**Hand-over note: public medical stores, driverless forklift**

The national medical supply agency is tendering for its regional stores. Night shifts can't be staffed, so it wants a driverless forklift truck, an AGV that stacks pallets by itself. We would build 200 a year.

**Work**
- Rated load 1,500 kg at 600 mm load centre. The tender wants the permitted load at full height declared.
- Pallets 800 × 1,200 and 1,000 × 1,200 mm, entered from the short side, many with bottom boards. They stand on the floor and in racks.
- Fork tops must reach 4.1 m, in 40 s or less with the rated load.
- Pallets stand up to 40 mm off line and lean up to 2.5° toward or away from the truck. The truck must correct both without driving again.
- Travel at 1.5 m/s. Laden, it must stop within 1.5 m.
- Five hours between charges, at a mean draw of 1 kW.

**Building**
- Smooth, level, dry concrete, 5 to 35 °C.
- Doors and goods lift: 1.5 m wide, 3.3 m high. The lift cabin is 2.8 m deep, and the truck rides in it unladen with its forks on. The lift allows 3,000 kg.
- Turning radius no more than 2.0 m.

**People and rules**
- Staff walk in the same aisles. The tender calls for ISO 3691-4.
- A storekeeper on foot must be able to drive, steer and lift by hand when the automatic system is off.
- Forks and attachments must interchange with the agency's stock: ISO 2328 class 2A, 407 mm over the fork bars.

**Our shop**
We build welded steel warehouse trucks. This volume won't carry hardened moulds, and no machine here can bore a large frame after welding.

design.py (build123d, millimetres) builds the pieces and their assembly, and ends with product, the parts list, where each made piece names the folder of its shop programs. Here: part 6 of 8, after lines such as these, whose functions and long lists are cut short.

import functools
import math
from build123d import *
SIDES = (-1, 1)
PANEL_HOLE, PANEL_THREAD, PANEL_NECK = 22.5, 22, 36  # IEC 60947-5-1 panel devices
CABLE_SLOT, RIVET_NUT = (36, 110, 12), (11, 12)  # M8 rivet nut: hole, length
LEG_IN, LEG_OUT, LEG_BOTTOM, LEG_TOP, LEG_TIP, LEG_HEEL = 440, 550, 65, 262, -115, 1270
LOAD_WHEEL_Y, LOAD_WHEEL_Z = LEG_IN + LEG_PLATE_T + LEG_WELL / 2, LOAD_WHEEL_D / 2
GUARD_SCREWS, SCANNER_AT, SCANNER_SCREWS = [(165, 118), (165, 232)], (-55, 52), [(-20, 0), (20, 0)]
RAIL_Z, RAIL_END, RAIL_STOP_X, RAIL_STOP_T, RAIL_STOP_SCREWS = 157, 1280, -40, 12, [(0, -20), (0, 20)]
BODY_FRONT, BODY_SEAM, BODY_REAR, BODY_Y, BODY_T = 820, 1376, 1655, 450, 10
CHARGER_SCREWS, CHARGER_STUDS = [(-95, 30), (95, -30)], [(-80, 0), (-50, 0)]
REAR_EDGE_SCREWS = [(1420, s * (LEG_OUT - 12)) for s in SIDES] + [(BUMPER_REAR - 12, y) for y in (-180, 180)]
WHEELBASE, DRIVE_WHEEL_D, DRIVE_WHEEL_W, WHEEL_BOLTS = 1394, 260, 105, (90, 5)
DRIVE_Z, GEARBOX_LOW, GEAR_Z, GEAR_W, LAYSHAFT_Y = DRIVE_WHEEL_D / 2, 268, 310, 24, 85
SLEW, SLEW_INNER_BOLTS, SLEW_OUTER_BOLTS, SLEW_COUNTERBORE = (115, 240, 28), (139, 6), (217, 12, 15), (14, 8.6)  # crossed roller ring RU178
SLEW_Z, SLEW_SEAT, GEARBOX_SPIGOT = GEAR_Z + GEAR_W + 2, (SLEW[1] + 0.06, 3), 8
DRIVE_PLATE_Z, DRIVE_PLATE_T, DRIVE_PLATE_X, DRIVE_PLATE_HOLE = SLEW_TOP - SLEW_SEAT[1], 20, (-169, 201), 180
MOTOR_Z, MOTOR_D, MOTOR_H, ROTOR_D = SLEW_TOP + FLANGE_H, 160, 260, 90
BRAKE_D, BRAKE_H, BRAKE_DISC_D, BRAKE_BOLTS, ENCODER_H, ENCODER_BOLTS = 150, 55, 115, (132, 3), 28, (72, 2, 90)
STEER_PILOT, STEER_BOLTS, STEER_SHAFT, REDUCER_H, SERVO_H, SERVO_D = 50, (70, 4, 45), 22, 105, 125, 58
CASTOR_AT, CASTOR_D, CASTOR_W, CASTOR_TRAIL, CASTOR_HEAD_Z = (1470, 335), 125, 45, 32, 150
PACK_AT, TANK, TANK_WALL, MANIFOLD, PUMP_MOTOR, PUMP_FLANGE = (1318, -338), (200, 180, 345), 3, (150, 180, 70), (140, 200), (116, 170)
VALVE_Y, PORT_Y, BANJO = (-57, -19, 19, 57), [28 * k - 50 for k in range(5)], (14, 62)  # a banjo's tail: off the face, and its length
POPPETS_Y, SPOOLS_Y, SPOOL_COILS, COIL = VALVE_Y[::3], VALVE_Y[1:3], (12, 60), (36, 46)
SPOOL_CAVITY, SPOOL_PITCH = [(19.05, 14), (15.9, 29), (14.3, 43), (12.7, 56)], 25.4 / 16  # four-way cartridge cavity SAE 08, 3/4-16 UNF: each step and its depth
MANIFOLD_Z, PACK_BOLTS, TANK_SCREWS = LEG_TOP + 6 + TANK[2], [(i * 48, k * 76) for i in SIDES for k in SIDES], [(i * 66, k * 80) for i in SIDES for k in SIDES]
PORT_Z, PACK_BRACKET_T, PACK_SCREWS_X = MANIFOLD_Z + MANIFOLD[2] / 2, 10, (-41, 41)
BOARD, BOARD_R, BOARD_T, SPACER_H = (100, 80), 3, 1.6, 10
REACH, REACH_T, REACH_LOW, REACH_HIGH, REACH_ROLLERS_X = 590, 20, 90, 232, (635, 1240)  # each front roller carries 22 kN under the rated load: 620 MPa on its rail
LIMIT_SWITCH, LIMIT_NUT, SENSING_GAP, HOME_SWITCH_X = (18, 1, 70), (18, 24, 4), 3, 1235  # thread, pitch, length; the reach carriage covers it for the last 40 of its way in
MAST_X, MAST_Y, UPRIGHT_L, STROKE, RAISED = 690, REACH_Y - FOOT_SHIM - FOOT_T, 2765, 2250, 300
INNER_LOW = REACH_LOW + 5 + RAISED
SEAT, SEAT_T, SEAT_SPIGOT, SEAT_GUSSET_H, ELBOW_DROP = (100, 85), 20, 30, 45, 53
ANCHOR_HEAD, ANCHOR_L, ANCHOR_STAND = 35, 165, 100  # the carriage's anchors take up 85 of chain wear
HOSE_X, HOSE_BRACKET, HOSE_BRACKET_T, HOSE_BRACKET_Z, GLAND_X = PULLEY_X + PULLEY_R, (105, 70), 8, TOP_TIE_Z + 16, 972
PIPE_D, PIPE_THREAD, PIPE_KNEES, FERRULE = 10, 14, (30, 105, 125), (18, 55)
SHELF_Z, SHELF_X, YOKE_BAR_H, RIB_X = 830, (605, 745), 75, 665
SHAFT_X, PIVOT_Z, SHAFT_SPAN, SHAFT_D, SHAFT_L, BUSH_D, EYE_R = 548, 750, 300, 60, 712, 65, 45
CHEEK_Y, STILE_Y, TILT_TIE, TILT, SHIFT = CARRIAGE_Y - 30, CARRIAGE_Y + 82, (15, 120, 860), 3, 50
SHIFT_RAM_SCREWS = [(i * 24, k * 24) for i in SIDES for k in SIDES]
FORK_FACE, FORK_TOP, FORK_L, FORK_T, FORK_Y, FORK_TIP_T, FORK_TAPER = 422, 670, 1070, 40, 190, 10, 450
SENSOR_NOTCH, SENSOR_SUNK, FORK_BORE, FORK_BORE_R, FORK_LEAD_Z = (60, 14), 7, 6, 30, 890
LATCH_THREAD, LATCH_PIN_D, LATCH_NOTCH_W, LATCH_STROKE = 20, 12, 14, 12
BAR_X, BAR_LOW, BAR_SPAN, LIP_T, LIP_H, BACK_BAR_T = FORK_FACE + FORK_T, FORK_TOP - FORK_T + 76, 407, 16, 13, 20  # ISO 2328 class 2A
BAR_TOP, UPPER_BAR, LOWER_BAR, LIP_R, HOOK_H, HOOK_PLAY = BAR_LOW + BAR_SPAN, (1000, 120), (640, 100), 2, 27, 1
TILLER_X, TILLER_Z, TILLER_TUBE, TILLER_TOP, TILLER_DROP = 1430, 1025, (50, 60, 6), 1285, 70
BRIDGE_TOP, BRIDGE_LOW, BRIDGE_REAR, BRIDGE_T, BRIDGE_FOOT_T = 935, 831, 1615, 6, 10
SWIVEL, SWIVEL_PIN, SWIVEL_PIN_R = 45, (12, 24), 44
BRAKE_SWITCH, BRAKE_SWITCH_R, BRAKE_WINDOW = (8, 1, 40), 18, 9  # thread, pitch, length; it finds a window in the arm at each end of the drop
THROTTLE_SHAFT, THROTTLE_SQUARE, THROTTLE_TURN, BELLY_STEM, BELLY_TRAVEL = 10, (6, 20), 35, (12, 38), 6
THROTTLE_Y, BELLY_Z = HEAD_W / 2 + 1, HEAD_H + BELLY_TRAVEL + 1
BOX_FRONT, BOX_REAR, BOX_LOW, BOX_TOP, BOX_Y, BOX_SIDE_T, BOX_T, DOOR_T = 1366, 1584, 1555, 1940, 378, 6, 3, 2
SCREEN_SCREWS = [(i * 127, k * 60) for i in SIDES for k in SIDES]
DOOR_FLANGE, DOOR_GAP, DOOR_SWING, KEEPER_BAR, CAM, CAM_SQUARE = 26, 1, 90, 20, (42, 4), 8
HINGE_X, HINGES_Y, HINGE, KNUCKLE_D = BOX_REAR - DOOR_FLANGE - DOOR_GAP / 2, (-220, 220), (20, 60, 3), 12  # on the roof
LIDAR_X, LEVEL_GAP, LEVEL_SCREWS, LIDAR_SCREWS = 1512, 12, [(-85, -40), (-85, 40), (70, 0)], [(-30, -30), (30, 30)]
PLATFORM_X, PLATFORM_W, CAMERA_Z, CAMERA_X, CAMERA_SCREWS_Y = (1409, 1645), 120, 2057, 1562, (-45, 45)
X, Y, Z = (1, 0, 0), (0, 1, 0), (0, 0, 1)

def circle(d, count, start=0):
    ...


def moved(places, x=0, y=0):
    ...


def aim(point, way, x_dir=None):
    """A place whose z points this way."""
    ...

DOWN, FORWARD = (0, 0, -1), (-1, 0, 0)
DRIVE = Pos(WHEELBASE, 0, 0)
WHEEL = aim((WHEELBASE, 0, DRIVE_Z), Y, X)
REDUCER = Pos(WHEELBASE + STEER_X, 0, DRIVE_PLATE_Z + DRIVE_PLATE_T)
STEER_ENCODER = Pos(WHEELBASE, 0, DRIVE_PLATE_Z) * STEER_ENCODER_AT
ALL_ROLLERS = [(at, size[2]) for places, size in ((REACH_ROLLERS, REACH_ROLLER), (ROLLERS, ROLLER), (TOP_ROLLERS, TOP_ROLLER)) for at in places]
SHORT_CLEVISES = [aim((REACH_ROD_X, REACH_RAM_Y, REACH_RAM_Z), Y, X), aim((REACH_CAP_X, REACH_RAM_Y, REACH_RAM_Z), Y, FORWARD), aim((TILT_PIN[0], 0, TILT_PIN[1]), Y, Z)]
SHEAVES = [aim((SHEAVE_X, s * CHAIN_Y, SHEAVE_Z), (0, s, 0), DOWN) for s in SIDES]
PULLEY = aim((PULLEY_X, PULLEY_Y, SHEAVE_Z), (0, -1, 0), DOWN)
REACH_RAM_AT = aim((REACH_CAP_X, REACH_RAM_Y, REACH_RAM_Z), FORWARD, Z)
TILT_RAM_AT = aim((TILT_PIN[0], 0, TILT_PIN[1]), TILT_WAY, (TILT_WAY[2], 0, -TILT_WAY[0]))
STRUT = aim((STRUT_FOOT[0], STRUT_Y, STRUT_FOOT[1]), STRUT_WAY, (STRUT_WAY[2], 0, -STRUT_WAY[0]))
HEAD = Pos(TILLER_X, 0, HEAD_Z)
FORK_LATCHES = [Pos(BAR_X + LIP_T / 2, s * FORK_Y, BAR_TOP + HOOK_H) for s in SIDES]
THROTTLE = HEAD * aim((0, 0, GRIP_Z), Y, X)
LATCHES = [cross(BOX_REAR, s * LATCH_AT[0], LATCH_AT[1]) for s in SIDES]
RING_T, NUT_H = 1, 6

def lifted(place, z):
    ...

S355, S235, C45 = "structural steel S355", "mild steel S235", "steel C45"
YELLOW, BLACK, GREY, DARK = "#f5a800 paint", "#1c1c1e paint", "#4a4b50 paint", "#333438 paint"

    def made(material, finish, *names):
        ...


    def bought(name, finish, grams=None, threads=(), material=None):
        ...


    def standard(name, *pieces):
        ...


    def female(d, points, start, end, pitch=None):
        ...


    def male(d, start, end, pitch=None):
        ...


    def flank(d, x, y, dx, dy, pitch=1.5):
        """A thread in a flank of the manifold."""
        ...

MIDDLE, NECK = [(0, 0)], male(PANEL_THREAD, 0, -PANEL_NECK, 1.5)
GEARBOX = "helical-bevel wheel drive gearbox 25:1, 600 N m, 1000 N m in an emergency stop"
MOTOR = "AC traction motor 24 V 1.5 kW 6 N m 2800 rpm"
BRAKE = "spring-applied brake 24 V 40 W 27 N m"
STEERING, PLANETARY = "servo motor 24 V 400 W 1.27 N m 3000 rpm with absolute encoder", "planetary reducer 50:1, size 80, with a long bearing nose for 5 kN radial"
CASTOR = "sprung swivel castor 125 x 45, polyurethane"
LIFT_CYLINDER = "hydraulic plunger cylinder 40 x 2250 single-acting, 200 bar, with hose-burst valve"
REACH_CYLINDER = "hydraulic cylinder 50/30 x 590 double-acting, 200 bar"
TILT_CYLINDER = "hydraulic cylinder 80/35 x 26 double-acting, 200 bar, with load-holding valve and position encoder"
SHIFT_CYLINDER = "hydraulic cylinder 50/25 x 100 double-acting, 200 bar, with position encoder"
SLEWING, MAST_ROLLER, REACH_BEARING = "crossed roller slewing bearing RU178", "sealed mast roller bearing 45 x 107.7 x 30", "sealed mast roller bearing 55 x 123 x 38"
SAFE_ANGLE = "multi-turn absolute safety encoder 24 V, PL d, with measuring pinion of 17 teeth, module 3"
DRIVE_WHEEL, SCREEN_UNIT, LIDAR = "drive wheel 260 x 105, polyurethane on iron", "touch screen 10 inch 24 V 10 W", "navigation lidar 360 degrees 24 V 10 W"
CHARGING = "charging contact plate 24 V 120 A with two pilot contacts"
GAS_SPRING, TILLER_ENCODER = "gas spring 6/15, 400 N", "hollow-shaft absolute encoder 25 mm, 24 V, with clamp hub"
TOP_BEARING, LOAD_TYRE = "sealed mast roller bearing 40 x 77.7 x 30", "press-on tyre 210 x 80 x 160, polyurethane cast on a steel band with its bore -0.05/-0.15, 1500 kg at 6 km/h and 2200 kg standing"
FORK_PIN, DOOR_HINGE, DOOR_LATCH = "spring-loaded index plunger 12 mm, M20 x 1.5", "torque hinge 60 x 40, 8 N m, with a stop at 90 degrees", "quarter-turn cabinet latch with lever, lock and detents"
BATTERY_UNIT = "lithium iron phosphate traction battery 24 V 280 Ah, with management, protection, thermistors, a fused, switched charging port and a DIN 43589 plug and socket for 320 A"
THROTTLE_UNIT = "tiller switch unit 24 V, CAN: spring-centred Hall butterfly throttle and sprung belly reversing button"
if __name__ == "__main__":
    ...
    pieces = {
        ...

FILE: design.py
        **made(S235, BLACK, "Outer tie", "Backrest hoop", "Backrest rail", "Backrest slat", "Floor counterweight", "Wall counterweight", "Tiller bridge", "Bridge foot", "Cover stay", "Tiller disc", "Tiller yoke", "Tiller stop", "Tiller arm",
               "Left counterweight", "Right counterweight", "Hose bracket", "Chain keeper", "Chain bracket", "Switch post", "Switch flag", "Fork stop"),
        **made(S235, DARK, "Left arm", "Right arm", "Left crank", "Right crank", "Left arm top", "Right arm top", "Arm cover", "Crank cover", "Box side", "Box shell", "Mounting plate", "Column duct", "Box door", "Post foot",
               "Sensor post", "Post platform", "Camera shelf", "Levelling plate", "Left guard wall", "Right guard wall", "Guard top", "Guard foot", "Rear guard", "Side cover", "Door keeper"),
        **made(S235, GREY, "Battery lid", "Bumper carrier"),
        **made(S235, "zinc steel", "Cylinder strap", "Rail stop", "Foot shim"),
        **made(C45, "blackened steel", "Load wheel hub", "Axle spacer", "Axle collar", "Motor flange", "Chain sheave", "Tiller housing", "Top roller stub"),
        **made("alloy steel 42CrMo4", "blackened steel", "Load axle", "Clevis pin", "Steering gear", "Steering pinion"),
        **made("alloy steel 42CrMo4", "chrome", "Guide shaft"),
        **made("phosphor bronze", "bronze", "Thrust pad"),
        **made("aluminium 5052-H32", "aluminium", "Power plate"),
        **made("acetal (POM)", "black plastic", "Hose pulley", "Friction ring"),
        **made("ABS", "#45464b plastic", "Rear cover"),
        **made("ABS", "#303034 plastic", "Tiller hood"),
        **made("PA6-GF30", "#303034 plastic", "Head front shell", "Head rear shell"),
        **made("aluminium 5052-H32", "#77797d paint", "Head plate"),
        **made("FR4", "green", "IO board"),
        # Every metric screw goes in with medium thread lock, but for those of the lid, covers and door
        **standard("ISO4762 M3x6", "Board screw"),
        **standard("ISO4762 M4x8", "Screen screw"),
        **standard("ISO4762 M4x10", "Encoder screw"),
        **standard("ISO4762 M4x16", "Steering motor screw"),
        **standard("ISO4762 M4x25", "Tiller encoder screw"),
        **standard("ISO4762 M5x8", "Box unit screw"),
        **standard("ISO4762 M5x10", "Power unit screw", "Pallet camera screw"),
        **standard("ISO4762 M5x12", "Wire encoder screw", "Valve screw", "Node screw", "Camera screw", "Lidar screw"),
        **standard("ISO4762 M6x10", "Head screw", "Charging plate screw"),
        **standard("ISO4762 M6x14", "Axle screw", "Post screw"),
        **standard("ISO4762 M6x16", "Pinion screw", "Pin screw", "Edge screw", "Housing screw"),
        **standard("ISO4762 M6x25", "Levelling screw"),
        **standard("ISO4762 M6x30", "Reducer screw"),
        **standard("ISO4762 M6x65", "Brake screw"),
        **standard("ISO4762 M8x16", "Strap screw"),
        **standard("ISO4762 M8x25", "Motor screw", "Power plate screw", "Pump screw", "Stub screw"),
        **standard("ISO4762 M8x35", "Slewing ring screw"),
        **standard("ISO4762 M8x80", "Tank screw"),
        **standard("ISO4762 M8x90", "Gearbox screw"),
        **standard("ISO4762 M10x16", "Arm bolt"),
        **standard("ISO4762 M10x20", "Battery screw"),
        **standard("ISO4762 M10x30", "Castor screw", "Pack screw"),
        **standard("ISO4762 M10x35", "Bridge screw"),
        **standard("ISO4762 M10x45", "Shift cylinder screw"),
        **standard("ISO4762 M12x25", "Backrest bolt", "Rail stop screw", "Fork stop screw"),
        **standard("ISO4762 M12x30", "Wheel bolt"),
        **standard("ISO4762 M12x40", "Drive plate screw"),
        **standard("ISO4762 M12x45", "Shift rod screw"),
        **standard("ISO4762 M16x40", "Mast bolt"),
        **standard("ISO4762 M16x45", "Counterweight screw"),
        **standard("ISO4762 M16x70", "Rod screw"),
        **standard("ISO7380 M4x8", "Handle screw"),
        **standard("ISO7380 M4x10", "Door screw"),
        **standard("ISO7380 M5x10", "Energy chain screw"),
        **standard("ISO7380 M5x12", "Scanner screw"),
        **standard("ISO7380 M6x10", "Lid screw", "Rear guard screw"),
        **standard("ISO7380 M6x12", "Cover screw", "Hood screw", "Hatch screw"),
        **standard("ISO7380 M6x16", "Speaker screw"),
        **standard("ISO7380 M8x12", "Rear hatch screw", "Guard screw", "Arm cover screw"),
        **standard("ISO7380 M8x16", "Bumper screw"),
        **standard("ISO4026 M10x20", "Shaft set screw", "Pad screw"),
        **standard("CLINCH M4", "Sheet nut"),
        **standard("CLINCH M6", "Post nut", "Hatch nut"),
        **standard("ISO7089 M6", "Cover washer"),
        **standard("ISO7089 M8", "Stub washer"),
        **standard("ISO7089 M12", "Backrest washer"),
        **standard("ISO4032 M16", "Anchor nut", "Weight nut"),
        **standard("ROD M16x360", "Left weight stud"),
        **standard("ROD M16x440", "Right weight stud"),
        **standard("ISO2338 12x24", "Swivel stop pin"),
        **standard("ISO2338 16x80", "Tiller pivot pin"),
        **standard("TAPPING 3.5x13", "Shell screw", "Switch screw"),
        **standard("BEARING 6205", "Tiller bearing outer ring", "Tiller bearing inner ring"),
        "Wheel bearing outer ring": bought("ball bearing 6307-2RS", "steel", 330),
        "Wheel bearing inner ring": bought("ball bearing 6307-2RS", "steel", 130),
        "Sheave bearing outer ring": bought("ball bearing 6305-2RS", "steel", 160),
        "Sheave bearing inner ring": bought("ball bearing 6305-2RS", "steel", 70),
        "Roller outer ring": bought(MAST_ROLLER, "steel", 1250),
        "Roller inner ring": bought(MAST_ROLLER, "steel", 400),
        "Reach roller outer ring": bought(REACH_BEARING, "steel", 2050),
        "Reach roller inner ring": bought(REACH_BEARING, "steel", 650),
        "Top roller outer ring": bought(TOP_BEARING, "steel", 580),
        "Top roller inner ring": bought(TOP_BEARING, "steel", 200),
        "Slewing bearing outer ring": bought(SLEWING, "steel", 4000),
        "Slewing bearing inner ring": bought(SLEWING, "steel", 2800),
        "Mast dowel": bought("hardened dowel pin ISO 8735 20 x 40, with pull thread", "steel", 93),
        "Spindle circlip": {**bought("circlip DIN 471 25 x 1.2", "blackened steel", 2, material="spring steel"), "flexible": True},
        "Rivet nut": bought("flush-head rivet nut M8 for a 4 mm wall", "zinc steel", 5, female(8, MIDDLE, RIVET_NUT[1], 0)),
        "Sheave shim": bought("shim ring 25 x 35 x 1.4", "steel", 5),
        "Sheave spacer": bought("support washer 25 x 35 x 3", "steel", 11),
        "Pinion washer": bought("shaft end washer 6.6 x 30 x 2", "zinc steel", 10),
        "Rod sleeve": bought("spacer sleeve 16.5 x 22, 39.5 to 42.5 long in steps of 0.5", "zinc steel", 53),
        "Rod washer": bought("large washer ISO 7093 17 x 50 x 3", "zinc steel", 41),

        "Wave washer": {**bought("wave spring washer 60 x 71 x 0.5, 5 high when free, 200 N at 2", "blackened steel", 5, material="spring steel"), "flexible": True},
        "Shaft bush": bought("flanged fibre composite bush 60 x 65 x 29, PTFE-lined, with wiper lips, 140 MPa, runs dry", "#3a342c plastic", 38),
        "Eye bush": bought("fibre composite bush 60 x 65 x 35, PTFE-lined, with wiper lips, 140 MPa, runs dry", "#3a342c plastic", 32),
        "Levelling spacer": bought("spacer sleeve 6.4 x 12 x 12", "zinc steel", 8),
        "Board spacer": bought("hexagon spacer M3 x 10, male and female", "brass", 2, male(3, 0, -5) + female(3, MIDDLE, SPACER_H, 3)),
        "Gas spring screw": bought("shoulder screw ISO 7379 8 x 20", "blackened steel", 14, male(6, 0, -8)),
        "Panel nut": bought("panel nut M22 x 1.5", "black plastic", 3, female(PANEL_THREAD, MIDDLE, 0, NUT_H, 1.5)),
        "Load wheel band": bought(LOAD_TYRE, "steel", 1950, material="steel"),
        "Load wheel tyre": bought(LOAD_TYRE, "#a08c55 plastic", 1150, material="polyurethane"),
        "Drive wheel rim": bought(DRIVE_WHEEL, BLACK, 7500, material="cast iron"),
        "Drive wheel tyre": bought(DRIVE_WHEEL, "#a08c55 plastic", 2700, material="polyurethane"),
        "Castor head": bought(CASTOR, BLACK, 2800),
        "Castor fork": bought(CASTOR, BLACK, 1200),
        "Castor wheel": bought(CASTOR, "#2a2a2a plastic", 1500),
        "Gearbox case": bought(GEARBOX, GREY, 19000, female(8, circle(*SLEW_INNER_BOLTS), GEAR_Z, GEAR_Z - 15), "cast iron"),
        "Gearbox input pinion": bought(GEARBOX, "steel", 550),
        "Gearbox layshaft": bought(GEARBOX, "steel", 2000),
        "Gearbox output": bought(GEARBOX, "steel", 4800, female(12, circle(*WHEEL_BOLTS), 20, 38)),
        "Traction motor case": bought(MOTOR, "aluminium", 5500, female(6, circle(*BRAKE_BOLTS), MOTOR_H, MOTOR_H - 14)),
        "Traction motor stator": bought(MOTOR, "copper", 11500),
        "Traction motor rotor": bought(MOTOR, "steel", 7000),
        "Brake body": bought(BRAKE, "zinc steel", 3200, female(4, circle(*ENCODER_BOLTS), BRAKE_H, BRAKE_H - 10)),
        "Brake disc": bought(BRAKE, "blackened steel", 250),
        "Traction encoder": bought("incremental safety encoder 24 V, PL d, 1024 lines, with a second output for the inverter, keyed hollow shaft 15 mm", "black plastic", 250),
        "Steering encoder": bought(SAFE_ANGLE, "aluminium", 520),
        "Steering encoder pinion": bought(SAFE_ANGLE, "steel", 300),
        **{name: bought("inductive safety switch M18 x 1, 24 V, PL d, two outputs", "nickel", 70, male(LIMIT_SWITCH[0], 0, LIMIT_SWITCH[2], LIMIT_SWITCH[1])) for name in ("Reach home switch", "Mast down switch")},
        "Switch nut": bought("thin nut M18 x 1", "nickel", 8, female(LIMIT_SWITCH[0], MIDDLE, 0, LIMIT_NUT[2], LIMIT_SWITCH[1])),
        "Steering motor": bought(STEERING, BLACK, 1050),
        "Steering motor rotor": bought(STEERING, "steel", 380),
        "Steering reducer case": bought(PLANETARY, "aluminium", 1700, female(6, circle(*STEER_BOLTS), 0, 14) + female(4, circle(*STEER_BOLTS), REDUCER_H, REDUCER_H - 10)),
        "Steering reducer sun": bought(PLANETARY, "steel", 140),
        "Steering reducer output": bought(PLANETARY, "steel", 800, female(6, MIDDLE, GEAR_Z - DRIVE_PLATE_Z - DRIVE_PLATE_T + 0.5, GEAR_Z - DRIVE_PLATE_Z - DRIVE_PLATE_T + 18)),
        "Battery": bought(BATTERY_UNIT, DARK, 70000),
        "Battery plug": bought(BATTERY_UNIT, "black plastic", 600),
        "Pump inverter": bought("AC motor controller 24 V 350 A, CAN", "black plastic", 1900),
        "Traction inverter": bought("AC motor controller 24 V 250 A, CAN, with brake output", "black plastic", 1700),
        "Steering driver": bought("servo driver 24 V 50 A, CAN", "black plastic", 700),
        **{name: bought("contactor 24 V 400 A with mirror contact", "black plastic", 700) for name in ("Main contactor", "Safety contactor")},
        "Stop relay": bought("two-channel safety relay 24 V, four force-guided contacts 6 A, with feedback loop", "#f0c000 plastic", 250),
        "Bus block": bought("distribution block for 24 V and CAN, ten keyed sockets", "black plastic", 190),
        "Safety terminals": bought("junction block, seven keyed sockets", "#f0c000 plastic", 140),
        "Cover socket": bought("two keyed 4-pole sockets, 20 A", "black plastic", 50),
        "Main fuse": bought("fuse 32 V 300 A in its holder", "#d8d4c8 plastic", 200),
        "Control fuse": bought("fuse 32 V 20 A in its holder", "#d8d4c8 plastic", 60),
        "Key fuse": bought("fuse 32 V 2 A in its holder", "#d8d4c8 plastic", 60),
        "Key relay": bought("power relay 24 V DC 50 A, 150 A inrush, coil 0.1 A with suppressor", "black plastic", 70),
        "Steering fuse": bought("fuse 32 V 50 A in its holder", "#d8d4c8 plastic", 60),
        "Charging plate": bought(CHARGING, "#12b868 plastic", 550, female(6, CHARGER_SCREWS, 0, 10)),
        "Charging contact": bought(CHARGING, "nickel", 120),
        "Pilot contact": bought(CHARGING, "nickel", 25),
        "Control converter": bought("isolated DC-DC converter 24 V to 24 V 300 W", "aluminium", 750),
        "Oil tank": bought("hydraulic oil tank 11 l, filled, with filler and breather", "#d8d4c8 plastic", 11500, female(8, TANK_SCREWS, 0, -12)),
        "Pump and manifold": bought("gear pump 11 l/min on a manifold with suction strainer, 200 bar relief valve, pilot-operated check valves, and two 2-way and two 4-way cartridge cavities", "aluminium", 6500,
                                    female(8, PACK_BOLTS, MANIFOLD[2], MANIFOLD[2] - 18) + [flank(20, MANIFOLD[0] / 2, y, -28, 0) for y in POPPETS_Y]
                                    + [flank(SPOOL_CAVITY[0][0], MANIFOLD[0] / 2, y, -SPOOL_CAVITY[0][1], 0, SPOOL_PITCH) for y in SPOOLS_Y]
                                    + [flank(16, -MANIFOLD[0] / 2, y, 14, 0) for y in PORT_Y] + [flank(10, x, MANIFOLD[1] / 2, 0, -22) for x in PACK_SCREWS_X]),
        "Pump motor": bought("AC pump motor 24 V 4 kW with speed sensor and thermistor", BLACK, 17000),
        "Solenoid valve": bought("2/2 cartridge solenoid poppet valve M20 x 1.5, 24 V 20 W, normally closed", "black plastic", 400, male(20, 0, -24, 1.5)),
        "Directional valve": bought("4/3 cartridge solenoid valve SAE 08, two coils 24 V 20 W, 11 l/min, 210 bar, spring-centred with P shut and A and B to tank", "black plastic", 650,
                                    male(SPOOL_CAVITY[0][0], 0, 2 - SPOOL_CAVITY[0][1], SPOOL_PITCH)),
        "Lowering valve": bought("proportional pressure-compensated poppet valve M20 x 1.5, 24 V 20 W, 15 l/min, with manual release", "black plastic", 450, male(20, 0, -24, 1.5)),
        "Banjo fitting": bought("banjo fitting M16 x 1.5 with a 24 degree cone and hose nut", "zinc steel", 170, male(16, 0, -12, 1.5)),
        "Bulkhead pipe": bought("bent hydraulic pipe 10 mm with bulkhead union M14 x 1.5 and hose ferrule", "zinc steel", 190, male(PIPE_THREAD, 0, HOSE_BRACKET_T + 12, 1.5)),
        "Hose end": bought("crimped hose end with swivel nut M14 x 1.5", "zinc steel", 60, female(PIPE_THREAD, MIDDLE, 0, 14, 1.5)),
        "Cable gland": bought("cable gland M16 x 1.5", "black plastic", 8, male(16, 0, -8, 1.5)),
        "Energy chain end": bought("end link with strain relief for an energy chain 64 x 18, R 125, for mounting on its side", "black plastic", 90),
        "Carriage node": bought("Ethernet field module 24 V IP67, with camera port, CAN, two inputs and a 2 A valve output", "black plastic", 260),
        "Hose tee": bought("hydraulic tee block G3/8 with pressure sensor", "zinc steel", 400),
        "Hose clamp": bought("three-line hose clamp DIN 3015 with weld plate", "blackened steel", 120, material="mild steel S235"),
        "Floor clamp": bought("six-line hose clamp with weld plate", "blackened steel", 190, material="mild steel S235"),
        "Diverter valve": bought("6/2 solenoid diverter valve 24 V 20 W G1/4", "zinc steel", 1300),
        "Lift cylinder barrel": bought(LIFT_CYLINDER, BLACK, 18000, female(16, MIDDLE, 0.2 - SEAT_T, -4, 1.5), "steel"),
        "Lift cylinder rod": bought(LIFT_CYLINDER, "chrome", 24000, female(16, MIDDLE, 0, -32), "steel"),
        "Elbow fitting": bought("adjustable hydraulic elbow M16 x 1.5", "zinc steel", 200, male(16, 0, 13, 1.5)),
        "Reach cylinder barrel": bought(REACH_CYLINDER, BLACK, 6500, material="steel"),
        "Reach cylinder rod": bought(REACH_CYLINDER, "chrome", 4500, material="steel"),
        "Tilt cylinder barrel": bought(TILT_CYLINDER, BLACK, 4800, material="steel"),
        "Tilt cylinder rod": bought(TILT_CYLINDER, "chrome", 2400, material="steel"),
        "Shift cylinder barrel": bought(SHIFT_CYLINDER, BLACK, 2500, female(10, SHIFT_RAM_SCREWS, 0, -22), "steel"),
        "Shift cylinder rod": bought(SHIFT_CYLINDER, "chrome", 1200, female(12, MIDDLE, STILE_Y - CHEEK_Y, STILE_Y - CHEEK_Y - 24), "steel"),
        "Chain anchor": bought("leaf chain anchor bolt M16 for BL544", "blackened steel", 380, male(16, -15, -ANCHOR_L), "steel"),
        "Draw-wire encoder": bought("draw-wire absolute encoder 24 V, CAN, range 1 m", "aluminium", 450),
        "Lift encoder": bought("draw-wire absolute encoder 24 V, CAN, range 5 m", "aluminium", 800),
        "Fork": bought("forged fork ISO 2328 2A, 100 x 40 x 1070, 1000 kg at 600, proof-loaded to ISO 2330, with sensor pocket and cable bore", GREY, 46500,
                       [{"male": False, "d": 8, "pitch": 1, "from": [SENSOR_NOTCH[0] - FORK_L, -SENSOR_SUNK, 0], "to": [SENSOR_NOTCH[0] - FORK_L + 24, -SENSOR_SUNK, 0]},
                        {"male": False, "d": LATCH_THREAD, "pitch": 1.5, "from": [FORK_T + LIP_T / 2, BAR_TOP + HOOK_H - FORK_TOP, 0], "to": [FORK_T + LIP_T / 2, BAR_TOP + 2 - FORK_TOP, 0]}], "alloy steel 42CrMo4"),
        "Fork latch": bought(FORK_PIN, "blackened steel", 60, male(LATCH_THREAD, 0, -22, 1.5)),
        "Fork latch pin": bought(FORK_PIN, "blackened steel", 70),
        "Fork tip sensor": bought("photoelectric barrel sensor M8 x 1, 24 V", "black plastic", 12, male(8, 0, -20, 1)),
        "Pallet camera": bought("pallet detection 3D camera 24 V 4 W", "black plastic", 120),
        "Lid handle": bought("recessed pull handle 120 x 60", "black plastic", 50),
        "Leg safety scanner": bought("safety laser scanner 270 degrees 24 V 5 W", "black plastic", 600, female(5, SCANNER_SCREWS, 0, -12)),
        "Rear scanner": bought("compact safety laser scanner 270 degrees 24 V 4 W", "black plastic", 300, female(5, SCANNER_SCREWS, 0, -12)),
        "Side safety edge": bought("pressure-sensitive safety edge 40 x 40 on an aluminium rail, 1010 long", "#55524f plastic", 1100),
        "Rear safety edge": bought("pressure-sensitive safety edge 40 x 40 on a curved aluminium rail", "#55524f plastic", 2400, female(6, moved(REAR_EDGE_SCREWS, -BODY_REAR), LEG_BOTTOM, LEG_BOTTOM - 10)),
        "Cable bush": bought("nylon snap bush for a 16 mm hole", "black plastic", 1, material="PA6"),
        "Slot edging": bought("rubber edge profile for a 25 mm wall, cut to length", "black rubber", 25, material="rubber"),
        "Leg grommet": bought("rubber grommet 40 for a 15 mm wall", "black rubber", 11, material="rubber"),
        "Box grommet": bought("rubber grommet 40 for a 3 mm wall", "black rubber", 6, material="rubber"),
        "Body grommet": bought("rubber grommet 40 for a 10 mm wall", "black rubber", 9, material="rubber"),
        "Cross plate grommet": bought("rubber grommet 40 for a 20 mm wall", "black rubber", 13, material="rubber"),
        "Column grommet": bought("rubber grommet 40 for a 6 mm wall", "black rubber", 7, material="rubber"),
        "Tiller encoder": bought(TILLER_ENCODER, "black plastic", 120),
        "Tiller encoder hub": bought(TILLER_ENCODER, "aluminium", 20),
        "Gas spring rod": bought(GAS_SPRING, "chrome", 35),
        "Gas spring tube": bought(GAS_SPRING, BLACK, 45),
        "Throttle case": bought(THROTTLE_UNIT, "black plastic", 110),
        "Throttle shaft": bought(THROTTLE_UNIT, "steel", 70),
        "Thumb throttle": bought(THROTTLE_UNIT, "#f09a30 plastic", 50),
        "Belly button": bought(THROTTLE_UNIT, "#c8283c plastic", 70),
        "Keypad": bought("self-adhesive membrane keypad, nine keys: lift, reach, tilt and shift both ways, and horn", "black plastic", 20, material="polyester"),
        "Tiller brake switch": bought("inductive safety switch M8 x 1, 24 V", "nickel", 15, male(BRAKE_SWITCH[0], 0, BRAKE_SWITCH[2], BRAKE_SWITCH[1])),
        "Brake switch nut": bought("thin nut M8 x 1", "nickel", 3, female(BRAKE_SWITCH[0], MIDDLE, 0, 4, BRAKE_SWITCH[1])),
        "Navigation computer": bought("fanless industrial computer 24 V 40 W", "aluminium", 1800),
        "Safety controller": bought("safety controller 24 V 10 W, two channels, with safe speed and angle monitoring for two encoders", "#f0c000 plastic", 600),
        "Fuse block": bought("distribution block 24 V 20 A with eight fused outlets and CAN looped through, keyed sockets", "black plastic", 260),
        "Power injector": bought("coupler for a hybrid lead, Ethernet and 24 V 4 A", "black plastic", 80),
        "Network switch": bought("Ethernet switch with WLAN client 24 V 8 W", "#2f4f7f plastic", 400),
        "Touch screen": bought(SCREEN_UNIT, "black plastic", 1000, female(4, SCREEN_SCREWS, 0, 7)),
        "Screen glass": bought(SCREEN_UNIT, "#e6d8fa plastic", 120),
        "Emergency disconnect": bought("emergency stop mushroom switch 60 mm, two contacts", "#e0202c plastic", 90, NECK),
        "Emergency stop button": bought("emergency stop button 40 mm, two contacts", "#e0202c plastic", 60, NECK),
        "Key switch": bought("key switch 22 mm", "chrome", 60, NECK),
        "Mode switch": bought("selector switch 22 mm", "black plastic", 40, NECK),
        "Reset button": bought("push button 22 mm", "black plastic", 30, NECK),
        "Legend ring": bought("legend ring for 22 mm devices", "#f2dc3c plastic", 5),
        "Knob ring": bought("legend ring 40 mm for 22 mm devices", "#f2dc3c plastic", 1),
        "Rating plate": bought("self-adhesive rating plate 80 x 50", "aluminium", 5, material="aluminium"),
        "Pivot cap": bought("self-adhesive cover cap 44 mm", "black plastic", 3, material="ABS"),
        "Signal lamp": bought("three-colour LED signal lamp 24 V 4 W", "#30e070 plastic", 180, NECK),
        "Door latch": bought(DOOR_LATCH, BLACK, 60, NECK),
        "Latch handle": bought(DOOR_LATCH, BLACK, 70, female(5, MIDDLE, 0.1 - PANEL_NECK - CAM[1], 7.8 - PANEL_NECK)),
        "Latch cam": bought("cabinet latch cam 42 for an 8 mm square", "zinc steel", 28),
        "Cam screw": bought("flange-head screw M5 x 10", "zinc steel", 4, male(5, 0, -10)),
        "Roof hinge leaf": bought(DOOR_HINGE, BLACK, 60),
        "Door hinge leaf": bought(DOOR_HINGE, BLACK, 40),
        "Line projector": bought("red LED line projector 24 V 10 W", "#8a3030 paint", 420, NECK),
        "Antenna": bought("WLAN panel antenna", "#d8d8d8 plastic", 130, NECK),
        "Speaker": bought("voice alarm speaker 24 V 3 W", "black plastic", 160, female(6, MIDDLE, 0, -10)),
        "Obstacle camera": bought("3D obstacle camera 24 V 8 W", GREY, 650, female(5, [(0, y) for y in CAMERA_SCREWS_Y], 0, -10)),
        "Navigation lidar": bought(LIDAR, GREY, 650, female(5, LIDAR_SCREWS, 0, 10)),
        "Lidar window": bought(LIDAR, "#b01c30 plastic", 250),
    }

    def these(names):
        """Copies by name: "Pin" is Pin-1, and "Pin-2:4" the second to the fourth."""
        found = []
        for entry in names.split(", "):
            name, _, numbers = entry.rpartition("-") if entry[-1].isdigit() else (entry, "", "1")
            first, _, last = numbers.partition(":")
            found += [f"{name}-{k}" for k in range(int(first), int(last or first) + 1)]
        return found

    def join(kind, first, others):
        return [[a, b, kind] for a in these(first) for b in these(others)]

    def pairs(kind, first, others):
        return [[a, b, kind] for a, b in zip(these(first), these(others), strict=True)]

    def joint(name, kind, base, moves, at, axis, span=None, **words):
        return {"name": name, "type": kind, "on": base, "moves": moves, "at": list(at), "axis": list(axis), **({"range": list(span)} if span else {}), **words}

    def hinge(name, base, place, span=None, **words):
        return joint(name, "hinge", base, name, place.position, place.z_axis.direction, span, **words)

    HANDS = ("left", "right")
    ROLLER_BODIES = {f"{name} roller {k + 1}": frame for name, frame, count in (("reach", "outer mast", 4), ("mast", "inner mast", 2), ("carriage", "carriage", 4)) for k in range(count)}
    ROLLER_BODIES |= {f"{hand} top roller": "outer mast" for hand in HANDS}
    bodies = {
        "chassis": these("Deck"),
        "drive unit": these("Slewing bearing inner ring, Steering gear, Gearbox case, Motor flange, Gearbox screw-1:6, Traction motor case, Traction motor stator, Motor screw-1:4, Brake body, Brake screw-1:3, Traction encoder, Encoder screw-1:2"),
        "drive wheel": these("Gearbox output, Drive wheel rim, Drive wheel tyre, Wheel bolt-1:5"),
        "layshaft": these("Gearbox layshaft"),
        "traction rotor": these("Traction motor rotor, Gearbox input pinion, Brake disc"),
        "steering pinion": these("Steering reducer output, Steering pinion, Pinion washer, Pinion screw"),
        "steering rotor": these("Steering motor rotor, Steering reducer sun"),
        "steering encoder": these("Steering encoder pinion"),
        **{f"{hand} load wheel": these(f"Load wheel hub-{k}, Load wheel band-{k}, Load wheel tyre-{k}, Wheel bearing outer ring-{2 * k - 1}:{2 * k}") for k, hand in enumerate(HANDS, 1)},
        **{f"{hand} castor": these(f"Castor fork-{k}") for k, hand in enumerate(HANDS, 1)},
        **{f"{hand} castor wheel": these(f"Castor wheel-{k}") for k, hand in enumerate(HANDS, 1)},
        "outer mast": these("Reach side plate-1:2, Reach cross plate, Reach floor, Reach roller stub-1:4, Reach roller inner ring-1:4, Short lug-1:2, Clevis pin-1, Pin screw-1, Hose tee, Valve screw-1:2, "
                            "Upright-1:2, Mast foot-1:2, Mast bolt-1:8, Mast dowel-1:2, Outer tie, Top tie, Top gusset-1:2, Cylinder seat-1:2, Seat gusset-1:4, Cylinder saddle-1:2, Hose clamp-1:2, Cylinder strap-1:2, Strap screw-1:4, "
                            "Lift cylinder barrel-1:2, Elbow fitting-1:2, Chain anchor-1:2, Anchor nut-1:2, Anchor nut-5:6, Lift encoder, Wire encoder screw-3:4, Encoder shelf, Cross plate grommet, Foot shim-1:2, "
                            "Energy chain end-2, Energy chain screw-3:4, Top roller stub-1:2, Top roller inner ring-1:2, Stub washer-1:8, Stub screw-1:8, Hose bracket, Bulkhead pipe-1:2, Hose end-1:2, Cable gland, "
                            "Thrust pad-1:4, Pad screw-1:4, Thrust pad-11:12, Pad screw-11:12, Chain bracket-2, Floor clamp, Switch post, Mast down switch, Switch nut-2"),
        "reach barrel": these("Reach cylinder barrel"),
        "reach rod": these("Reach cylinder rod"),
        "inner mast": these("Upright-3:4, Inner tie-1:3, Crown plate, Long lug-1:6, Clevis pin-4:6, Pin screw-4:6, Mast roller stub-1:2, Roller inner ring-1:2, Thrust pad-5:6, Pad screw-5:6, Lift cylinder rod-1:2, Rod screw-1:2, "
                            "Sheave bearing inner ring-1:4, Sheave shim-1:4, Sheave spacer-1:2, Guide channel-1:2, Switch flag, Chain keeper-1:2, Rod sleeve-1:2, Rod washer-1:2"),
        **{f"{hand} sheave": these(f"Chain sheave-{k}, Sheave bearing outer ring-{2 * k - 1}:{2 * k}") for k, hand in enumerate(HANDS, 1)},
        "hose pulley": these("Hose pulley"),
        "carriage": these("Carriage plate-1:2, Carriage shelf, Carriage bar-1:2, Shaft bush-1:2, Roller stub-1:4, Roller inner ring-3:6, Thrust pad-7:10, Pad screw-7:10, Short lug-3:4, Clevis pin-3, Pin screw-3, Chain anchor-3:4, Anchor nut-3:4, "
                          "Anchor nut-7:10, Diverter valve, Valve screw-3:4, Hose clamp-3, Carriage node, Node screw-1:2"),
        **{name: [copy] for name, copy in zip(ROLLER_BODIES, these("Reach roller outer ring-1:4, Roller outer ring-1:6, Top roller outer ring-1:2"))},
        "tilt frame": these("Tilt cheek-1:2, Tilt tie, Guide shaft-1:2, Shaft set screw-1:4, Shift cylinder barrel, Shift cylinder screw-1:4"),
        "tilt barrel": these("Tilt cylinder barrel"),
        "tilt rod": these("Tilt cylinder rod, Eye bush"),
        "fork frame": these("Stile-1:2, Shaft bush-3:6, Upper fork bar, Lower fork bar, Upper back bar, Lower back bar, End block-1:2, Fork-1:2, Fork latch-1:2, Fork tip sensor-1:2, Pallet camera, "
                            "Pallet camera screw-1:2, Backrest hoop, Backrest rail, Backrest slat-1:4, Backrest washer-1:4, Backrest bolt-1:4, Shift cylinder rod, Shift rod screw, Fork stop-1:2, Fork stop screw-1:4"),
        **{f"{hand} fork pin": these(f"Fork latch pin-{k}") for k, hand in enumerate(HANDS, 1)},
        "tiller swivel": these("Tiller spindle, Tiller disc, Tiller bearing inner ring-1:2, Spindle circlip, Tiller encoder hub, Tiller yoke-1:2, Tiller stop, Tiller pivot pin, Gas spring screw-1, Swivel stop pin-3, "
                               "Friction ring, Wave washer, Tiller brake switch, Brake switch nut, Pivot cap"),
        "tiller": these("Tiller arm, Head front shell, Head rear shell, Head screw-1:4, Head plate, Shell screw-1:8, Throttle case, Keypad, Switch screw-1:2, Gas spring screw-2"),
        "throttle": these("Throttle shaft, Thumb throttle-1:2"),
        "belly button": these("Belly button"),
        "gas spring rod": these("Gas spring rod"),
        "gas spring tube": these("Gas spring tube"),
        "door": these("Box door, Door hinge leaf-1:2, Door screw-1:4, Sheet nut-1:4, Touch screen, Screen glass, Screen screw-1:4, Key switch-2, Reset button, Mode switch, Legend ring-4:5, Door latch-1:2, Panel nut-11:15"),
        **{f"{hand} latch": these(f"Latch handle-{k}, Latch cam-{k}, Cam screw-{k}") for k, hand in enumerate(HANDS, 1)},
    }

    joins = [
        *join("weld", "Deck", "Leg plate-1:2, Skirt, Front wall, Bulkhead, Riser-1:2, Steering stop-1:2, Cover lug-1:2, Reach lug-1:2, Chain bracket-1"),
        *pairs("weld", "Floor counterweight-1, Bulkhead", "Floor counterweight-2, Pack bracket"),
        *join("weld", "Skirt", "Leg plate-1:2, Side plate-1:2, Reach lug-1:2, Bumper lug-3:4"),
        *join("weld", "Side plate-1:2", "Front wall, Bulkhead"),
        *[seam for other in ("Rail-1:2", "Side plate-1:2", "Left leg shell, Right leg shell", "Leg nose-1:2", "Leg end-1:2", "Bumper lug-1:2") for seam in pairs("weld", "Leg plate-1:2", other)],
        *[seam for other in ("Leg nose-1:2", "Leg end-1:2", "Edge strip-1:2") for seam in pairs("weld", "Left leg shell, Right leg shell", other)],
        *pairs("weld", "Side plate-1:2, Hatch plate", "Vent panel-1:2, Hatch box"),
        *join("weld", "Left guard wall", "Guard top-1, Guard foot-1"), *join("weld", "Right guard wall", "Guard top-2, Guard foot-2"),
        *join("weld", "Reach side plate-1:2", "Reach cross plate, Reach floor"), *join("weld", "Reach cross plate", "Reach floor, Encoder shelf, Short lug-1:2"),
        *join("weld", "Reach floor", "Chain bracket-2, Floor clamp"), *pairs("weld", "Reach side plate-1, Reach cross plate, Upright-3", "Chain bracket-2, Switch post, Switch flag"),
        *[seam for k in (1, 2) for base, others in ((f"Reach side plate-{k}", f"Reach roller stub-{2 * k - 1}:{2 * k}"), (f"Upright-{k + 2}", f"Mast roller stub-{k}, Guide channel-{k}"),
                                                    (f"Carriage plate-{k}", f"Roller stub-{2 * k - 1}:{2 * k}")) for seam in join("weld", base, others)],
        *join("weld", "Upright-1:2", "Outer tie, Top tie"), *join("weld", "Top tie", "Top gusset-1:2, Hose bracket"), *join("weld", "Upright-2", "Hose clamp-1:2"),
        *[seam for other in ("Mast foot-1:2", "Top gusset-1:2", "Cylinder seat-1:2", "Cylinder saddle-1:2") for seam in pairs("weld", "Upright-1:2", other)],
        *join("weld", "Upright-1, Cylinder seat-1", "Seat gusset-1:2"), *join("weld", "Upright-2, Cylinder seat-2", "Seat gusset-3:4"),
        *join("weld", "Upright-3:4", "Inner tie-1:3, Crown plate"), *join("weld", "Crown plate", "Long lug-1:6, Chain keeper-1:2, Guide channel-1:2"),
        *join("weld", "Carriage plate-1:2", "Carriage shelf, Carriage bar-1:2"), *join("weld", "Carriage shelf", "Short lug-3:4, Carriage bar-2"), *join("weld", "Carriage plate-2", "Hose clamp-3"),
        *join("weld", "Tilt tie", "Tilt cheek-1:2"),
        *join("weld", "Stile-1:2", "Upper back bar, Lower back bar"), *join("weld", "End block-1:2", "Upper back bar, Upper fork bar"),
        *pairs("weld", "Upper back bar, Lower back bar", "Upper fork bar, Lower fork bar"),
        *join("weld", "Backrest hoop", "Backrest rail"), *join("weld", "Backrest hoop, Backrest rail", "Backrest slat-1:4"),
        *join("weld", "Bridge foot", "Tiller bridge, Cover stay-1:2"), *join("weld", "Tiller disc", "Tiller spindle, Tiller yoke-1:2, Tiller stop"), *join("weld", "Tiller stop", "Tiller yoke-1:2"),
        *pairs("weld", "Left arm, Left crank, Left arm top, Right arm, Right crank, Right arm top", "Left crank, Left arm top, Box side-1, Right crank, Right arm top, Box side-2"),
        *join("weld", "Box shell", "Box side-1:2, Column duct-1:2, Mounting plate"), *pairs("weld", "Box side-1:2, Box side-1:2, Box side-1:2", "Column duct-1:2, Door keeper-1:2, Side cover-1:2"),
        *join("weld", "Sensor post", "Post foot, Post platform, Camera shelf"),
        *pairs("press", "Load wheel hub-1:2, Tilt cylinder rod", "Load wheel band-1:2, Eye bush"), *pairs("glue", "Head front shell, Rear cover, Tiller yoke-1", "Keypad, Rating plate, Pivot cap"),
        *[seat for k in (1, 2) for hub, bearing in (("Load wheel hub", "Wheel"), ("Chain sheave", "Sheave")) for seat in join("press", f"{hub}-{k}", f"{bearing} bearing outer ring-{2 * k - 1}:{2 * k}")],
        *pairs("press", "Reach roller stub-1:4, Mast roller stub-1:2, Roller stub-1:4, Top roller stub-1:2", "Reach roller inner ring-1:4, Roller inner ring-1:6, Top roller inner ring-1:2"),
        *pairs("press", "Reach side plate-1:2, Mast foot-1:2", "Mast dowel-1:2, Mast dowel-1:2"),
        *pairs("press", "Carriage plate-1:2", "Shaft bush-1:2"), *join("press", "Stile-1", "Shaft bush-3:4"), *join("press", "Stile-2", "Shaft bush-5:6"),
        *join("press", "Tiller housing", "Tiller bearing outer ring-1:2, Swivel stop pin-1:2"), *join("press", "Tiller spindle", "Tiller bearing inner ring-1:2"), *join("press", "Tiller disc", "Swivel stop pin-3"),
        *join("clamp", "Tiller spindle", "Tiller encoder hub"), *join("press", "Tiller pivot pin", "Tiller yoke-1:2"),
        *join("press", "Box door", "Sheet nut-1:4"), *join("press", "Battery lid", "Sheet nut-5:6"), *join("press", "Box shell", "Post nut-1:4, Sheet nut-7:10"), *join("press", "Rear hatch", "Hatch nut-1:2"),
        # The rivet nuts are drawn without the bulge that setting gives them
        *[seat for k, tube_name in enumerate(("Left arm", "Right arm", "Left crank", "Right crank")) for seat in join("crimp", tube_name, f"Rivet nut-{2 * k + 1}:{2 * k + 2}")],
        *pairs("press", "Left leg shell, Right leg shell, Rear guard, Sensor post, Sensor post, Post platform", "Cable bush-1:6"),  # their fingers snap behind the wall
        *join("press", "Traction motor rotor", "Gearbox input pinion, Brake disc"),  # both slide onto splines
    ]

    LIFT_RANGE, TILT_AT, ROD_EYE = (-RAISED, STROKE - RAISED), (SHAFT_X, 0, PIVOT_Z), (SHAFT_X, 0, PIVOT_Z + SHAFT_SPAN)
    joints = [
        joint("steering", "hinge", "chassis", "drive unit", (WHEELBASE, 0, SLEW_Z), Z, (-90, 90)),
        joint("traction", "hinge", "drive unit", "drive wheel", WHEEL.position, (0, -1, 0)),
        hinge("layshaft", "drive unit", Pos(WHEELBASE, LAYSHAFT_Y, GEARBOX_LOW)),
        hinge("traction rotor", "drive unit", lifted(DRIVE, MOTOR_Z)),
        hinge("steering pinion", "chassis", REDUCER),
        hinge("steering rotor", "chassis", lifted(REDUCER, REDUCER_H)),
        hinge("steering encoder", "chassis", STEER_ENCODER),
        *[joint(f"{hand} load wheel", "hinge", "chassis", f"{hand} load wheel", (0, s * LOAD_WHEEL_Y, LOAD_WHEEL_Z), (0, -1, 0)) for s, hand in zip(SIDES, HANDS)],
        # The castors' springs are drawn as they stand under the truck's weight, without their travel
        *[hinge(f"{hand} castor", "chassis", Pos(CASTOR_AT[0], s * CASTOR_AT[1], CASTOR_HEAD_Z)) for s, hand in zip(SIDES, HANDS)],
        *[hinge(f"{hand} castor wheel", f"{hand} castor", aim((CASTOR_AT[0] + CASTOR_TRAIL, s * CASTOR_AT[1], CASTOR_D / 2), (0, -1, 0))) for s, hand in zip(SIDES, HANDS)],
        joint("reach", "slide", "chassis", "outer mast", (MAST_X, 0, RAIL_Z), FORWARD, (0, REACH)),
        hinge("reach barrel", "chassis", SHORT_CLEVISES[1], (-0.5, 0.5)),
        joint("reach rod", "slide", "reach barrel", "reach rod", REACH_RAM_AT.position, FORWARD, (0, REACH)),
        joint("lift", "slide", "outer mast", "inner mast", (MAST_X, 0, INNER_LOW), Z, LIFT_RANGE),
        joint("carriage", "slide", "inner mast", "carriage", (MAST_X, 0, SHELF_Z), Z, LIFT_RANGE),
        *[hinge(f"{hand} sheave", "inner mast", at) for hand, at in zip(HANDS, SHEAVES)],
        hinge("hose pulley", "inner mast", PULLEY),
        *[hinge(name, frame, lifted(at, width / 2)) for (name, frame), (at, width) in zip(ROLLER_BODIES.items(), ALL_ROLLERS)],
        joint("tilt", "hinge", "carriage", "tilt frame", TILT_AT, Y, (-TILT, TILT)),
        hinge("tilt barrel", "carriage", SHORT_CLEVISES[2], (-6, 6)),
        joint("tilt rod", "slide", "tilt barrel", "tilt rod", TILT_RAM_AT.position, TILT_RAM_AT.z_axis.direction, (-13, 13)),
        joint("side shift", "slide", "tilt frame", "fork frame", TILT_AT, Y, (-SHIFT, SHIFT)),
        *[joint(f"{hand} fork pin", "slide", "fork frame", f"{hand} fork pin", at.position, Z, (0, LATCH_STROKE), holds_by=these(f"Fork latch-{k}, Fork latch pin-{k}"))
          for k, (hand, at) in enumerate(zip(HANDS, FORK_LATCHES), 1)],
        # The wheel follows the tiller by wire through twice its angle, and is at full lock on the stops: that far, the head clears the gantry by 40 at every drop
        hinge("tiller swivel", "chassis", Pos(TILLER_X, 0, BRIDGE_TOP), (-SWIVEL, SWIVEL), holds_by=these("Friction ring, Tiller housing")),
        hinge("tiller", "tiller swivel", aim((TILLER_X, 0, TILLER_Z), Y), (0, TILLER_DROP), holds_by="hand"),  # let go, the gas spring raises it to its stop
        hinge("gas spring rod", "tiller swivel", aim(STRUT.position, Y), (0, TILLER_DROP)),
        joint("gas spring tube", "slide", "gas spring rod", "gas spring tube", STRUT.position, STRUT.z_axis.direction, (-44, 2)),
        hinge("throttle", "tiller", THROTTLE, (-THROTTLE_TURN, THROTTLE_TURN), holds_by=these("Throttle case, Throttle shaft")),
        joint("belly button", "slide", "tiller", "belly button", lifted(HEAD, BELLY_Z).position, DOWN, (0, BELLY_TRAVEL), holds_by=these("Throttle case, Belly button")),
        hinge("door", "chassis", aim((HINGE_X, 0, BOX_TOP + KNUCKLE_D / 2), (0, -1, 0)), (0, DOOR_SWING), holds_by=these("Roof hinge leaf, Door hinge leaf"), after={f"{hand} latch": 90 for hand in HANDS}),
        *[joint(f"{hand} latch", "hinge", "door", f"{hand} latch", at.position, (-s, 0, 0), (0, 90), holds_by=these(f"Door latch-{k}, Latch handle-{k}"))
          for k, (s, hand, at) in enumerate(zip(SIDES, HANDS, LATCHES), 1)],
    ]

    def put(names, way=None, travel=None, **words):
        """One step; several copies in it don't touch, or are one bought unit."""
        return [{"put": [names] if names[0] == "@" else these(names), **({"from": list(way), "travel": travel} if way else {}), **words}]

    def sided(left, right, travel, sense=1):
        """A step from each side, or with sense -1 from the middle outward."""
        return put(left, (0, -sense, 0), travel) + put(right, (0, sense, 0), travel)

    def group(name, *steps):
        return [{"group": name, "steps": sum(steps, [])}]

    def bearing(kind, k, way, travel):
        return put(f"{kind} outer ring-{k}, {kind} inner ring-{k}", way, travel)

    def thrust_pad(k, way):
        return put(f"Pad screw-{k}", way, 45) + put(f"Thrust pad-{k}", way, 30)

    def rollers(stubs, kind, first, first_pad):
        """The stubs, half of them on each side; then their rollers and pads."""
        names = these(stubs)
        ways = [(0, SIDES[2 * k // len(names)], 0) for k in range(len(names))]
        return sum((put(name, way, 70) for name, way in zip(names, ways)), []) + sum((bearing(kind, first + k, way, 60) + thrust_pad(first_pad + k, way) for k, way in enumerate(ways)), [])

    def pinned(k, way):
        return put(f"Clevis pin-{k}", way, 80) + put(f"Pin screw-{k}", way, 25)

    def panel(device, number, place):
        """A panel device from outside, and its nut from behind."""
        way = place.z_axis.direction
        return put(device, way, PANEL_NECK + 10) + put(f"Panel nut-{number}", -way, PANEL_NECK)

    LEFT, RIGHT = (0, -1, 0), Y
    # Each frame is welded on mandrels through its bores, its channels clamped parallel on spacers, and painted before its bearings go in, and cables, hoses and chains are laid before the covers close
    order = [
        *put("Deck"), *sided("Leg plate-1", "Leg plate-2", 100), *put("Rail-1:2", DOWN, 250), *sided("Left leg shell", "Right leg shell", 150), *put("Leg nose-1:2", FORWARD, 120), *put("Leg end-1:2", DOWN, 220),
        *put("Skirt", X, 320), *sided("Side plate-1", "Side plate-2", 150), *sided("Vent panel-1", "Vent panel-2", 120), *put("Front wall, Bulkhead, Riser-1:2, Steering stop-1:2", Z, 700),
        *sided("Edge strip-1", "Edge strip-2", 20), *put("Reach lug-1:2, Bumper lug-1:4, Chain bracket-1", DOWN, 190), *put("Cover lug-1:2", Z, 60), *put("Pack bracket", X, 60),
        *put("Slot edging-1:2", Z, 40), *put("Slot edging-3", X, 40), *sided("Leg grommet-1", "Leg grommet-2", 30, -1), *put("Reach home switch", Z, 750), *put("Switch nut-1", Z, 750),
        *[step for k, s in enumerate(SIDES, 1) for step in (
            *group(f"load wheel {k}", put(f"Load wheel hub-{k}"), put(f"Load wheel band-{k}, Load wheel tyre-{k}", Y, 90), bearing("Wheel bearing", 2 * k - 1, (0, -s, 0), 40), put(f"Axle spacer-{k}", (0, s, 0), 70), bearing("Wheel bearing", 2 * k, (0, s, 0), 40)),
            *put(f"@load wheel {k}", DOWN, 220), *put(f"Axle collar-{2 * k - 1}:{2 * k}", DOWN, 140), *put(f"Load axle-{k}", (0, s, 0), 125), *put(f"Axle screw-{2 * k - 1}:{2 * k}", (0, s, 0), 25),
            *put(f"Castor head-{k}, Castor fork-{k}, Castor wheel-{k}", DOWN, 250))],
        *put("Castor screw-1:8", DOWN, 260), *group("floor weight", put("Floor counterweight-1"), put("Floor counterweight-2", Z, 40)),
        *put("@floor weight", Z, 700), *put("Counterweight screw-1:2", DOWN, 60), *put("Wall counterweight", Z, 700), *put("Counterweight screw-3:6", X, 60),
        *group("drive", put("Drive plate"), put("Steering reducer case, Steering reducer output, Steering reducer sun", Z, 90), put("Reducer screw-1:4", DOWN, 50),
               put("Steering motor, Steering motor rotor", Z, 40), put("Steering motor screw-1:4", Z, 150), put("Slewing bearing outer ring, Slewing bearing inner ring", DOWN, 80),
               put("Slewing ring screw-1:12", DOWN, 60), put("Steering pinion", DOWN, 40), put("Pinion washer", DOWN, 20), put("Pinion screw", DOWN, 30), put("Steering gear", DOWN, 50),
               put("Gearbox case, Gearbox input pinion, Gearbox layshaft, Gearbox output", DOWN, 100), put("Motor flange", Z, 270), put("Gearbox screw-1:6", Z, 110),
               put("Steering encoder, Steering encoder pinion", Z, 100), put("Encoder screw-3:5", Z, 80),
               put("Traction motor case, Traction motor stator, Traction motor rotor", Z, 280), put("Motor screw-1:4", Z, 40), put("Brake body, Brake disc", Z, 80), put("Brake screw-1:3", Z, 70),
               put("Traction encoder", Z, 40), put("Encoder screw-1:2", Z, 35), put("Drive wheel rim, Drive wheel tyre", LEFT, 200), put("Wheel bolt-1:5", LEFT, 100)),
        *put("@drive", Z, 1000), *put("Drive plate screw-1:6", Z, 60),
        *group("power panel", put("Power plate"), put("Pump inverter, Traction inverter, Steering driver, Main contactor, Main fuse, Control converter, Control fuse, Steering fuse, Board spacer-1:4", X, 80),
               put("Safety contactor, Stop relay, Bus block, Safety terminals, Cover socket, Key relay, Key fuse", X, 80), put("Power unit screw-1:30", X, 80),
               put("IO board-1", X, 80), put("Board screw-1:4", X, 80)),
        *put("@power panel", path=[[20, 0, 0], [0, 0, 600]]), *put("Power plate screw-1:4", path=[[70, 0, 0], [0, 0, 600]]),
        *group("power pack", put("Pump and manifold"), put("Oil tank", DOWN, 340), put("Tank screw-1:4", Z, 100), put("Pump motor", Z, 40), put("Pump screw-1:4", Z, 220), put("Banjo fitting-1:5", FORWARD, 30)),
        *put("@power pack", Z, 700), *put("Pack screw-1:2", path=[[0, 35, 0], [0, 0, 400]]),
        *[step for name in these("Left counterweight-1:4, Right counterweight-1:5") for step in put(name, Z, 200)],
        *put("Left weight stud-1:2, Right weight stud-1:2", Z, 460), *put("Weight nut-1:4", Z, 40), *put("Solenoid valve, Directional valve-1:2, Lowering valve", X, 200),

        *put("Draw-wire encoder-1, Energy chain end-1", DOWN, 200), *put("Wire encoder screw-1:2", DOWN, 80), *put("Energy chain screw-1:2", LEFT, 40),
        *group("mast unit",
               put("Reach cross plate"), put("Reach floor, Short lug-1:2", X, 60), put("Encoder shelf", FORWARD, 40), sided("Reach side plate-1", "Reach side plate-2", 60), put("Chain bracket-2, Floor clamp, Switch post", Z, 160),
               rollers("Reach roller stub-1:4", "Reach roller", 1, 1), put("Hose tee", Z, 160), put("Valve screw-1:2", X, 40), put("Mast down switch", X, 40), put("Switch nut-2", X, 60),
               put("Cross plate grommet", FORWARD, 40), put("Lift encoder, Energy chain end-2", Z, 160), put("Wire encoder screw-3:4", Z, 160), put("Energy chain screw-3:4", RIGHT, 40),
               put("Reach cylinder barrel, Reach cylinder rod", Z, 200), pinned(1, LEFT),
               group("mast",
                     put("Top tie"), put("Upright-1:2", FORWARD, 100), put("Outer tie, Top gusset-1:2, Hose clamp-1:2, Hose bracket", X, 140), sided("Mast foot-1, Cylinder seat-1, Cylinder saddle-1", "Mast foot-2, Cylinder seat-2, Cylinder saddle-2", 60),
                     sided("Seat gusset-1:2", "Seat gusset-3:4", 100),
                     *[put(f"Lift cylinder barrel-{k}, Lift cylinder rod-{k}", path=[[0, 0, SEAT_T + 5], [0, s * 120, 0]]) for k, s in enumerate(SIDES, 1)],
                     sided("Cylinder strap-1", "Cylinder strap-2", 90), sided("Strap screw-1:2", "Strap screw-3:4", 90), *[put(f"Elbow fitting-{k}", path=[[0, 0, -15], [0, s * 100, 0]]) for k, s in enumerate(SIDES, 1)],
                     put("Chain anchor-1:2", Z, 180), put("Anchor nut-1:2", DOWN, 140), put("Anchor nut-5:6", DOWN, 125), put("Bulkhead pipe-1:2", DOWN, 40), put("Hose end-1:2, Cable gland", Z, 70),
                     group("inner mast",
                           put("Crown plate"), put("Chain keeper-1:2", DOWN, 40), put("Upright-3:4, Long lug-1:6", DOWN, 60), put("Inner tie-1:3", X, 120), put("Switch flag", X, 40),
                           sided("Guide channel-1", "Guide channel-2", 160), rollers("Mast roller stub-1:2", "Roller", 1, 5),
                           *[group(f"sheave {k}", put(f"Chain sheave-{k}"), bearing("Sheave bearing", 2 * k - 1, (0, -s, 0), 30), put(f"Sheave spacer-{k}", (0, s, 0), 30), bearing("Sheave bearing", 2 * k, (0, s, 0), 30))
                             + put(f"@sheave {k}", DOWN, 140) + put(f"Sheave shim-{2 * k - 1}:{2 * k}", DOWN, 100) + pinned(3 + k, (0, -s, 0)) for k, s in enumerate(SIDES, 1)],
                           put("Hose pulley", X, 200), pinned(6, RIGHT),
                           group("carriage",
                                 put("Carriage shelf"), put("Short lug-3:4", Z, 60), sided("Carriage plate-1", "Carriage plate-2", 60), put("Carriage bar-1", Z, 100), put("Carriage bar-2", DOWN, 140), put("Hose clamp-3", X, 40),
                                 rollers("Roller stub-1:4", "Roller", 3, 7), sided("Shaft bush-1", "Shaft bush-2", 40, -1), put("Tilt cylinder barrel, Tilt cylinder rod", TILT_RAM_AT.z_axis.direction, 200), pinned(3, LEFT), put("Eye bush", LEFT, 60),
                                 put("Diverter valve, Carriage node", FORWARD, 120), put("Valve screw-3:4, Node screw-1:2", Z, 80),
                                 put("Anchor nut-9:10", Z, 40), put("Chain anchor-3:4", Z, 100), put("Anchor nut-3:4", DOWN, 70), put("Anchor nut-7:8", DOWN, 60)),
                           put("@carriage", DOWN, 850)),
                     put("@inner mast", Z, UPRIGHT_L + 50), put("Rod sleeve-1:2", Z, 60), put("Rod washer-1:2", Z, 20), put("Rod screw-1:2", Z, 90),
                     *[group(f"top roller {k}", put(f"Top roller stub-{k}"), bearing("Top roller", k, (0, -s, 0), 50), thrust_pad(10 + k, (0, -s, 0)))
                       + put(f"@top roller {k}", path=[[0, 0, 120], [0, s * 33, 0], [-150, 0, 0]]) for k, s in enumerate(SIDES, 1)],
                     sided("Stub washer-1:4", "Stub washer-5:8", 90), sided("Stub screw-1:4", "Stub screw-5:8", 110)),
               put("@mast", Z, 300), put("Foot shim-1:2", FORWARD, 220), sided("Mast bolt-1:4", "Mast bolt-5:8", 60), sided("Mast dowel-1", "Mast dowel-2", 60)),
        *put("@mast unit", FORWARD, 1800), *pinned(2, LEFT), *sided("Rail stop-1", "Rail stop-2", 60, -1), *sided("Rail stop screw-1:2", "Rail stop screw-3:4", 60, -1),
        *group("tilt frame", put("Tilt tie"), sided("Tilt cheek-1", "Tilt cheek-2", 40), put("Shift cylinder barrel, Shift cylinder rod", path=[[0, -120, 0], [150, 0, 0]]), put("Shift cylinder screw-1:4", RIGHT, 60)),
        *put("@tilt frame", FORWARD, 200),
        *group("fork frame", put("Upper back bar"), put("Stile-1:2", X, 60), put("Lower back bar", FORWARD, 60), put("Upper fork bar, Lower fork bar", FORWARD, 60), put("End block-1:2", X, 80),
               sided("Shaft bush-3:4", "Shaft bush-5:6", 40), put("Pallet camera", FORWARD, 60), put("Pallet camera screw-1:2", Z, 60)),
        *put("@fork frame", FORWARD, 200), *put("Guide shaft-1:2", LEFT, 950), *put("Shaft set screw-1:2", DOWN, 30), *put("Shaft set screw-3:4", Z, 30), *put("Shift rod screw", RIGHT, 60),
        *sided("Fork-1", "Fork-2", 430), *[step for k in (1, 2) for step in put(f"Fork latch-{k}, Fork latch pin-{k}", Z, 60)], *put("Fork tip sensor-1:2", FORWARD, 100),
        *put("Fork stop-1:2", FORWARD, 60), *put("Fork stop screw-1:4", FORWARD, 60),
        *group("backrest", put("Backrest hoop"), put("Backrest rail", X, 70), put("Backrest slat-1:4", X, 70)), *put("@backrest", Z, 260), *put("Backrest washer-1:4", X, 45), *sided("Backrest bolt-1:2", "Backrest bolt-3:4", 40),
        *put("Battery, Battery plug", Z, 620), *put("Battery screw-1:2", Z, 40), *sided("Body grommet-1", "Body grommet-2", 30),
        *group("tiller bridge", put("Tiller bridge"), put("Bridge foot", FORWARD, 40), put("Cover stay-1:2", X, 40), put("Tiller housing", Z, 70), put("Housing screw-1:4, Swivel stop pin-1:2", Z, 30), bearing("Tiller bearing", 1, Z, 50),
               group("spindle", put("Tiller spindle"), put("Tiller disc", Z, 30), put("Tiller yoke-1:2", Z, 40), put("Tiller stop", X, 70), put("Swivel stop pin-3", Z, 100)),
               put("Friction ring", Z, 30), put("Wave washer", Z, 20), put("@spindle", Z, 120), bearing("Tiller bearing", 2, DOWN, 90),
               put("Spindle circlip", DOWN, 30), put("Tiller encoder, Tiller encoder hub", DOWN, 80), put("Tiller encoder screw-1:2", DOWN, 80)),
        *put("@tiller bridge", Z, 200), *put("Bridge screw-1:4", FORWARD, 50),
        *put("Tiller arm", Z, 80), *put("Tiller pivot pin", LEFT, 90), *put("Pivot cap", LEFT, 20),
        *put("Gas spring rod, Gas spring tube", LEFT, 40), *put("Gas spring screw-1:2", LEFT, 40), *put("Tiller brake switch", RIGHT, 30), *put("Brake switch nut", RIGHT, 50),
        *group("tiller head", put("Head front shell"), put("Keypad", FORWARD, 20), put("Throttle case, Throttle shaft, Thumb throttle-1:2, Belly button", X, 90), put("Switch screw-1:2", X, 80),
               put("Head rear shell", X, 60), put("Shell screw-5:8", X, 40)),
        *put("@tiller head", Z, 100), *put("Head screw-1:2", FORWARD, 30), *put("Head screw-3:4", X, 30), *put("Head plate", X, 30), *put("Shell screw-1:4", X, 30),
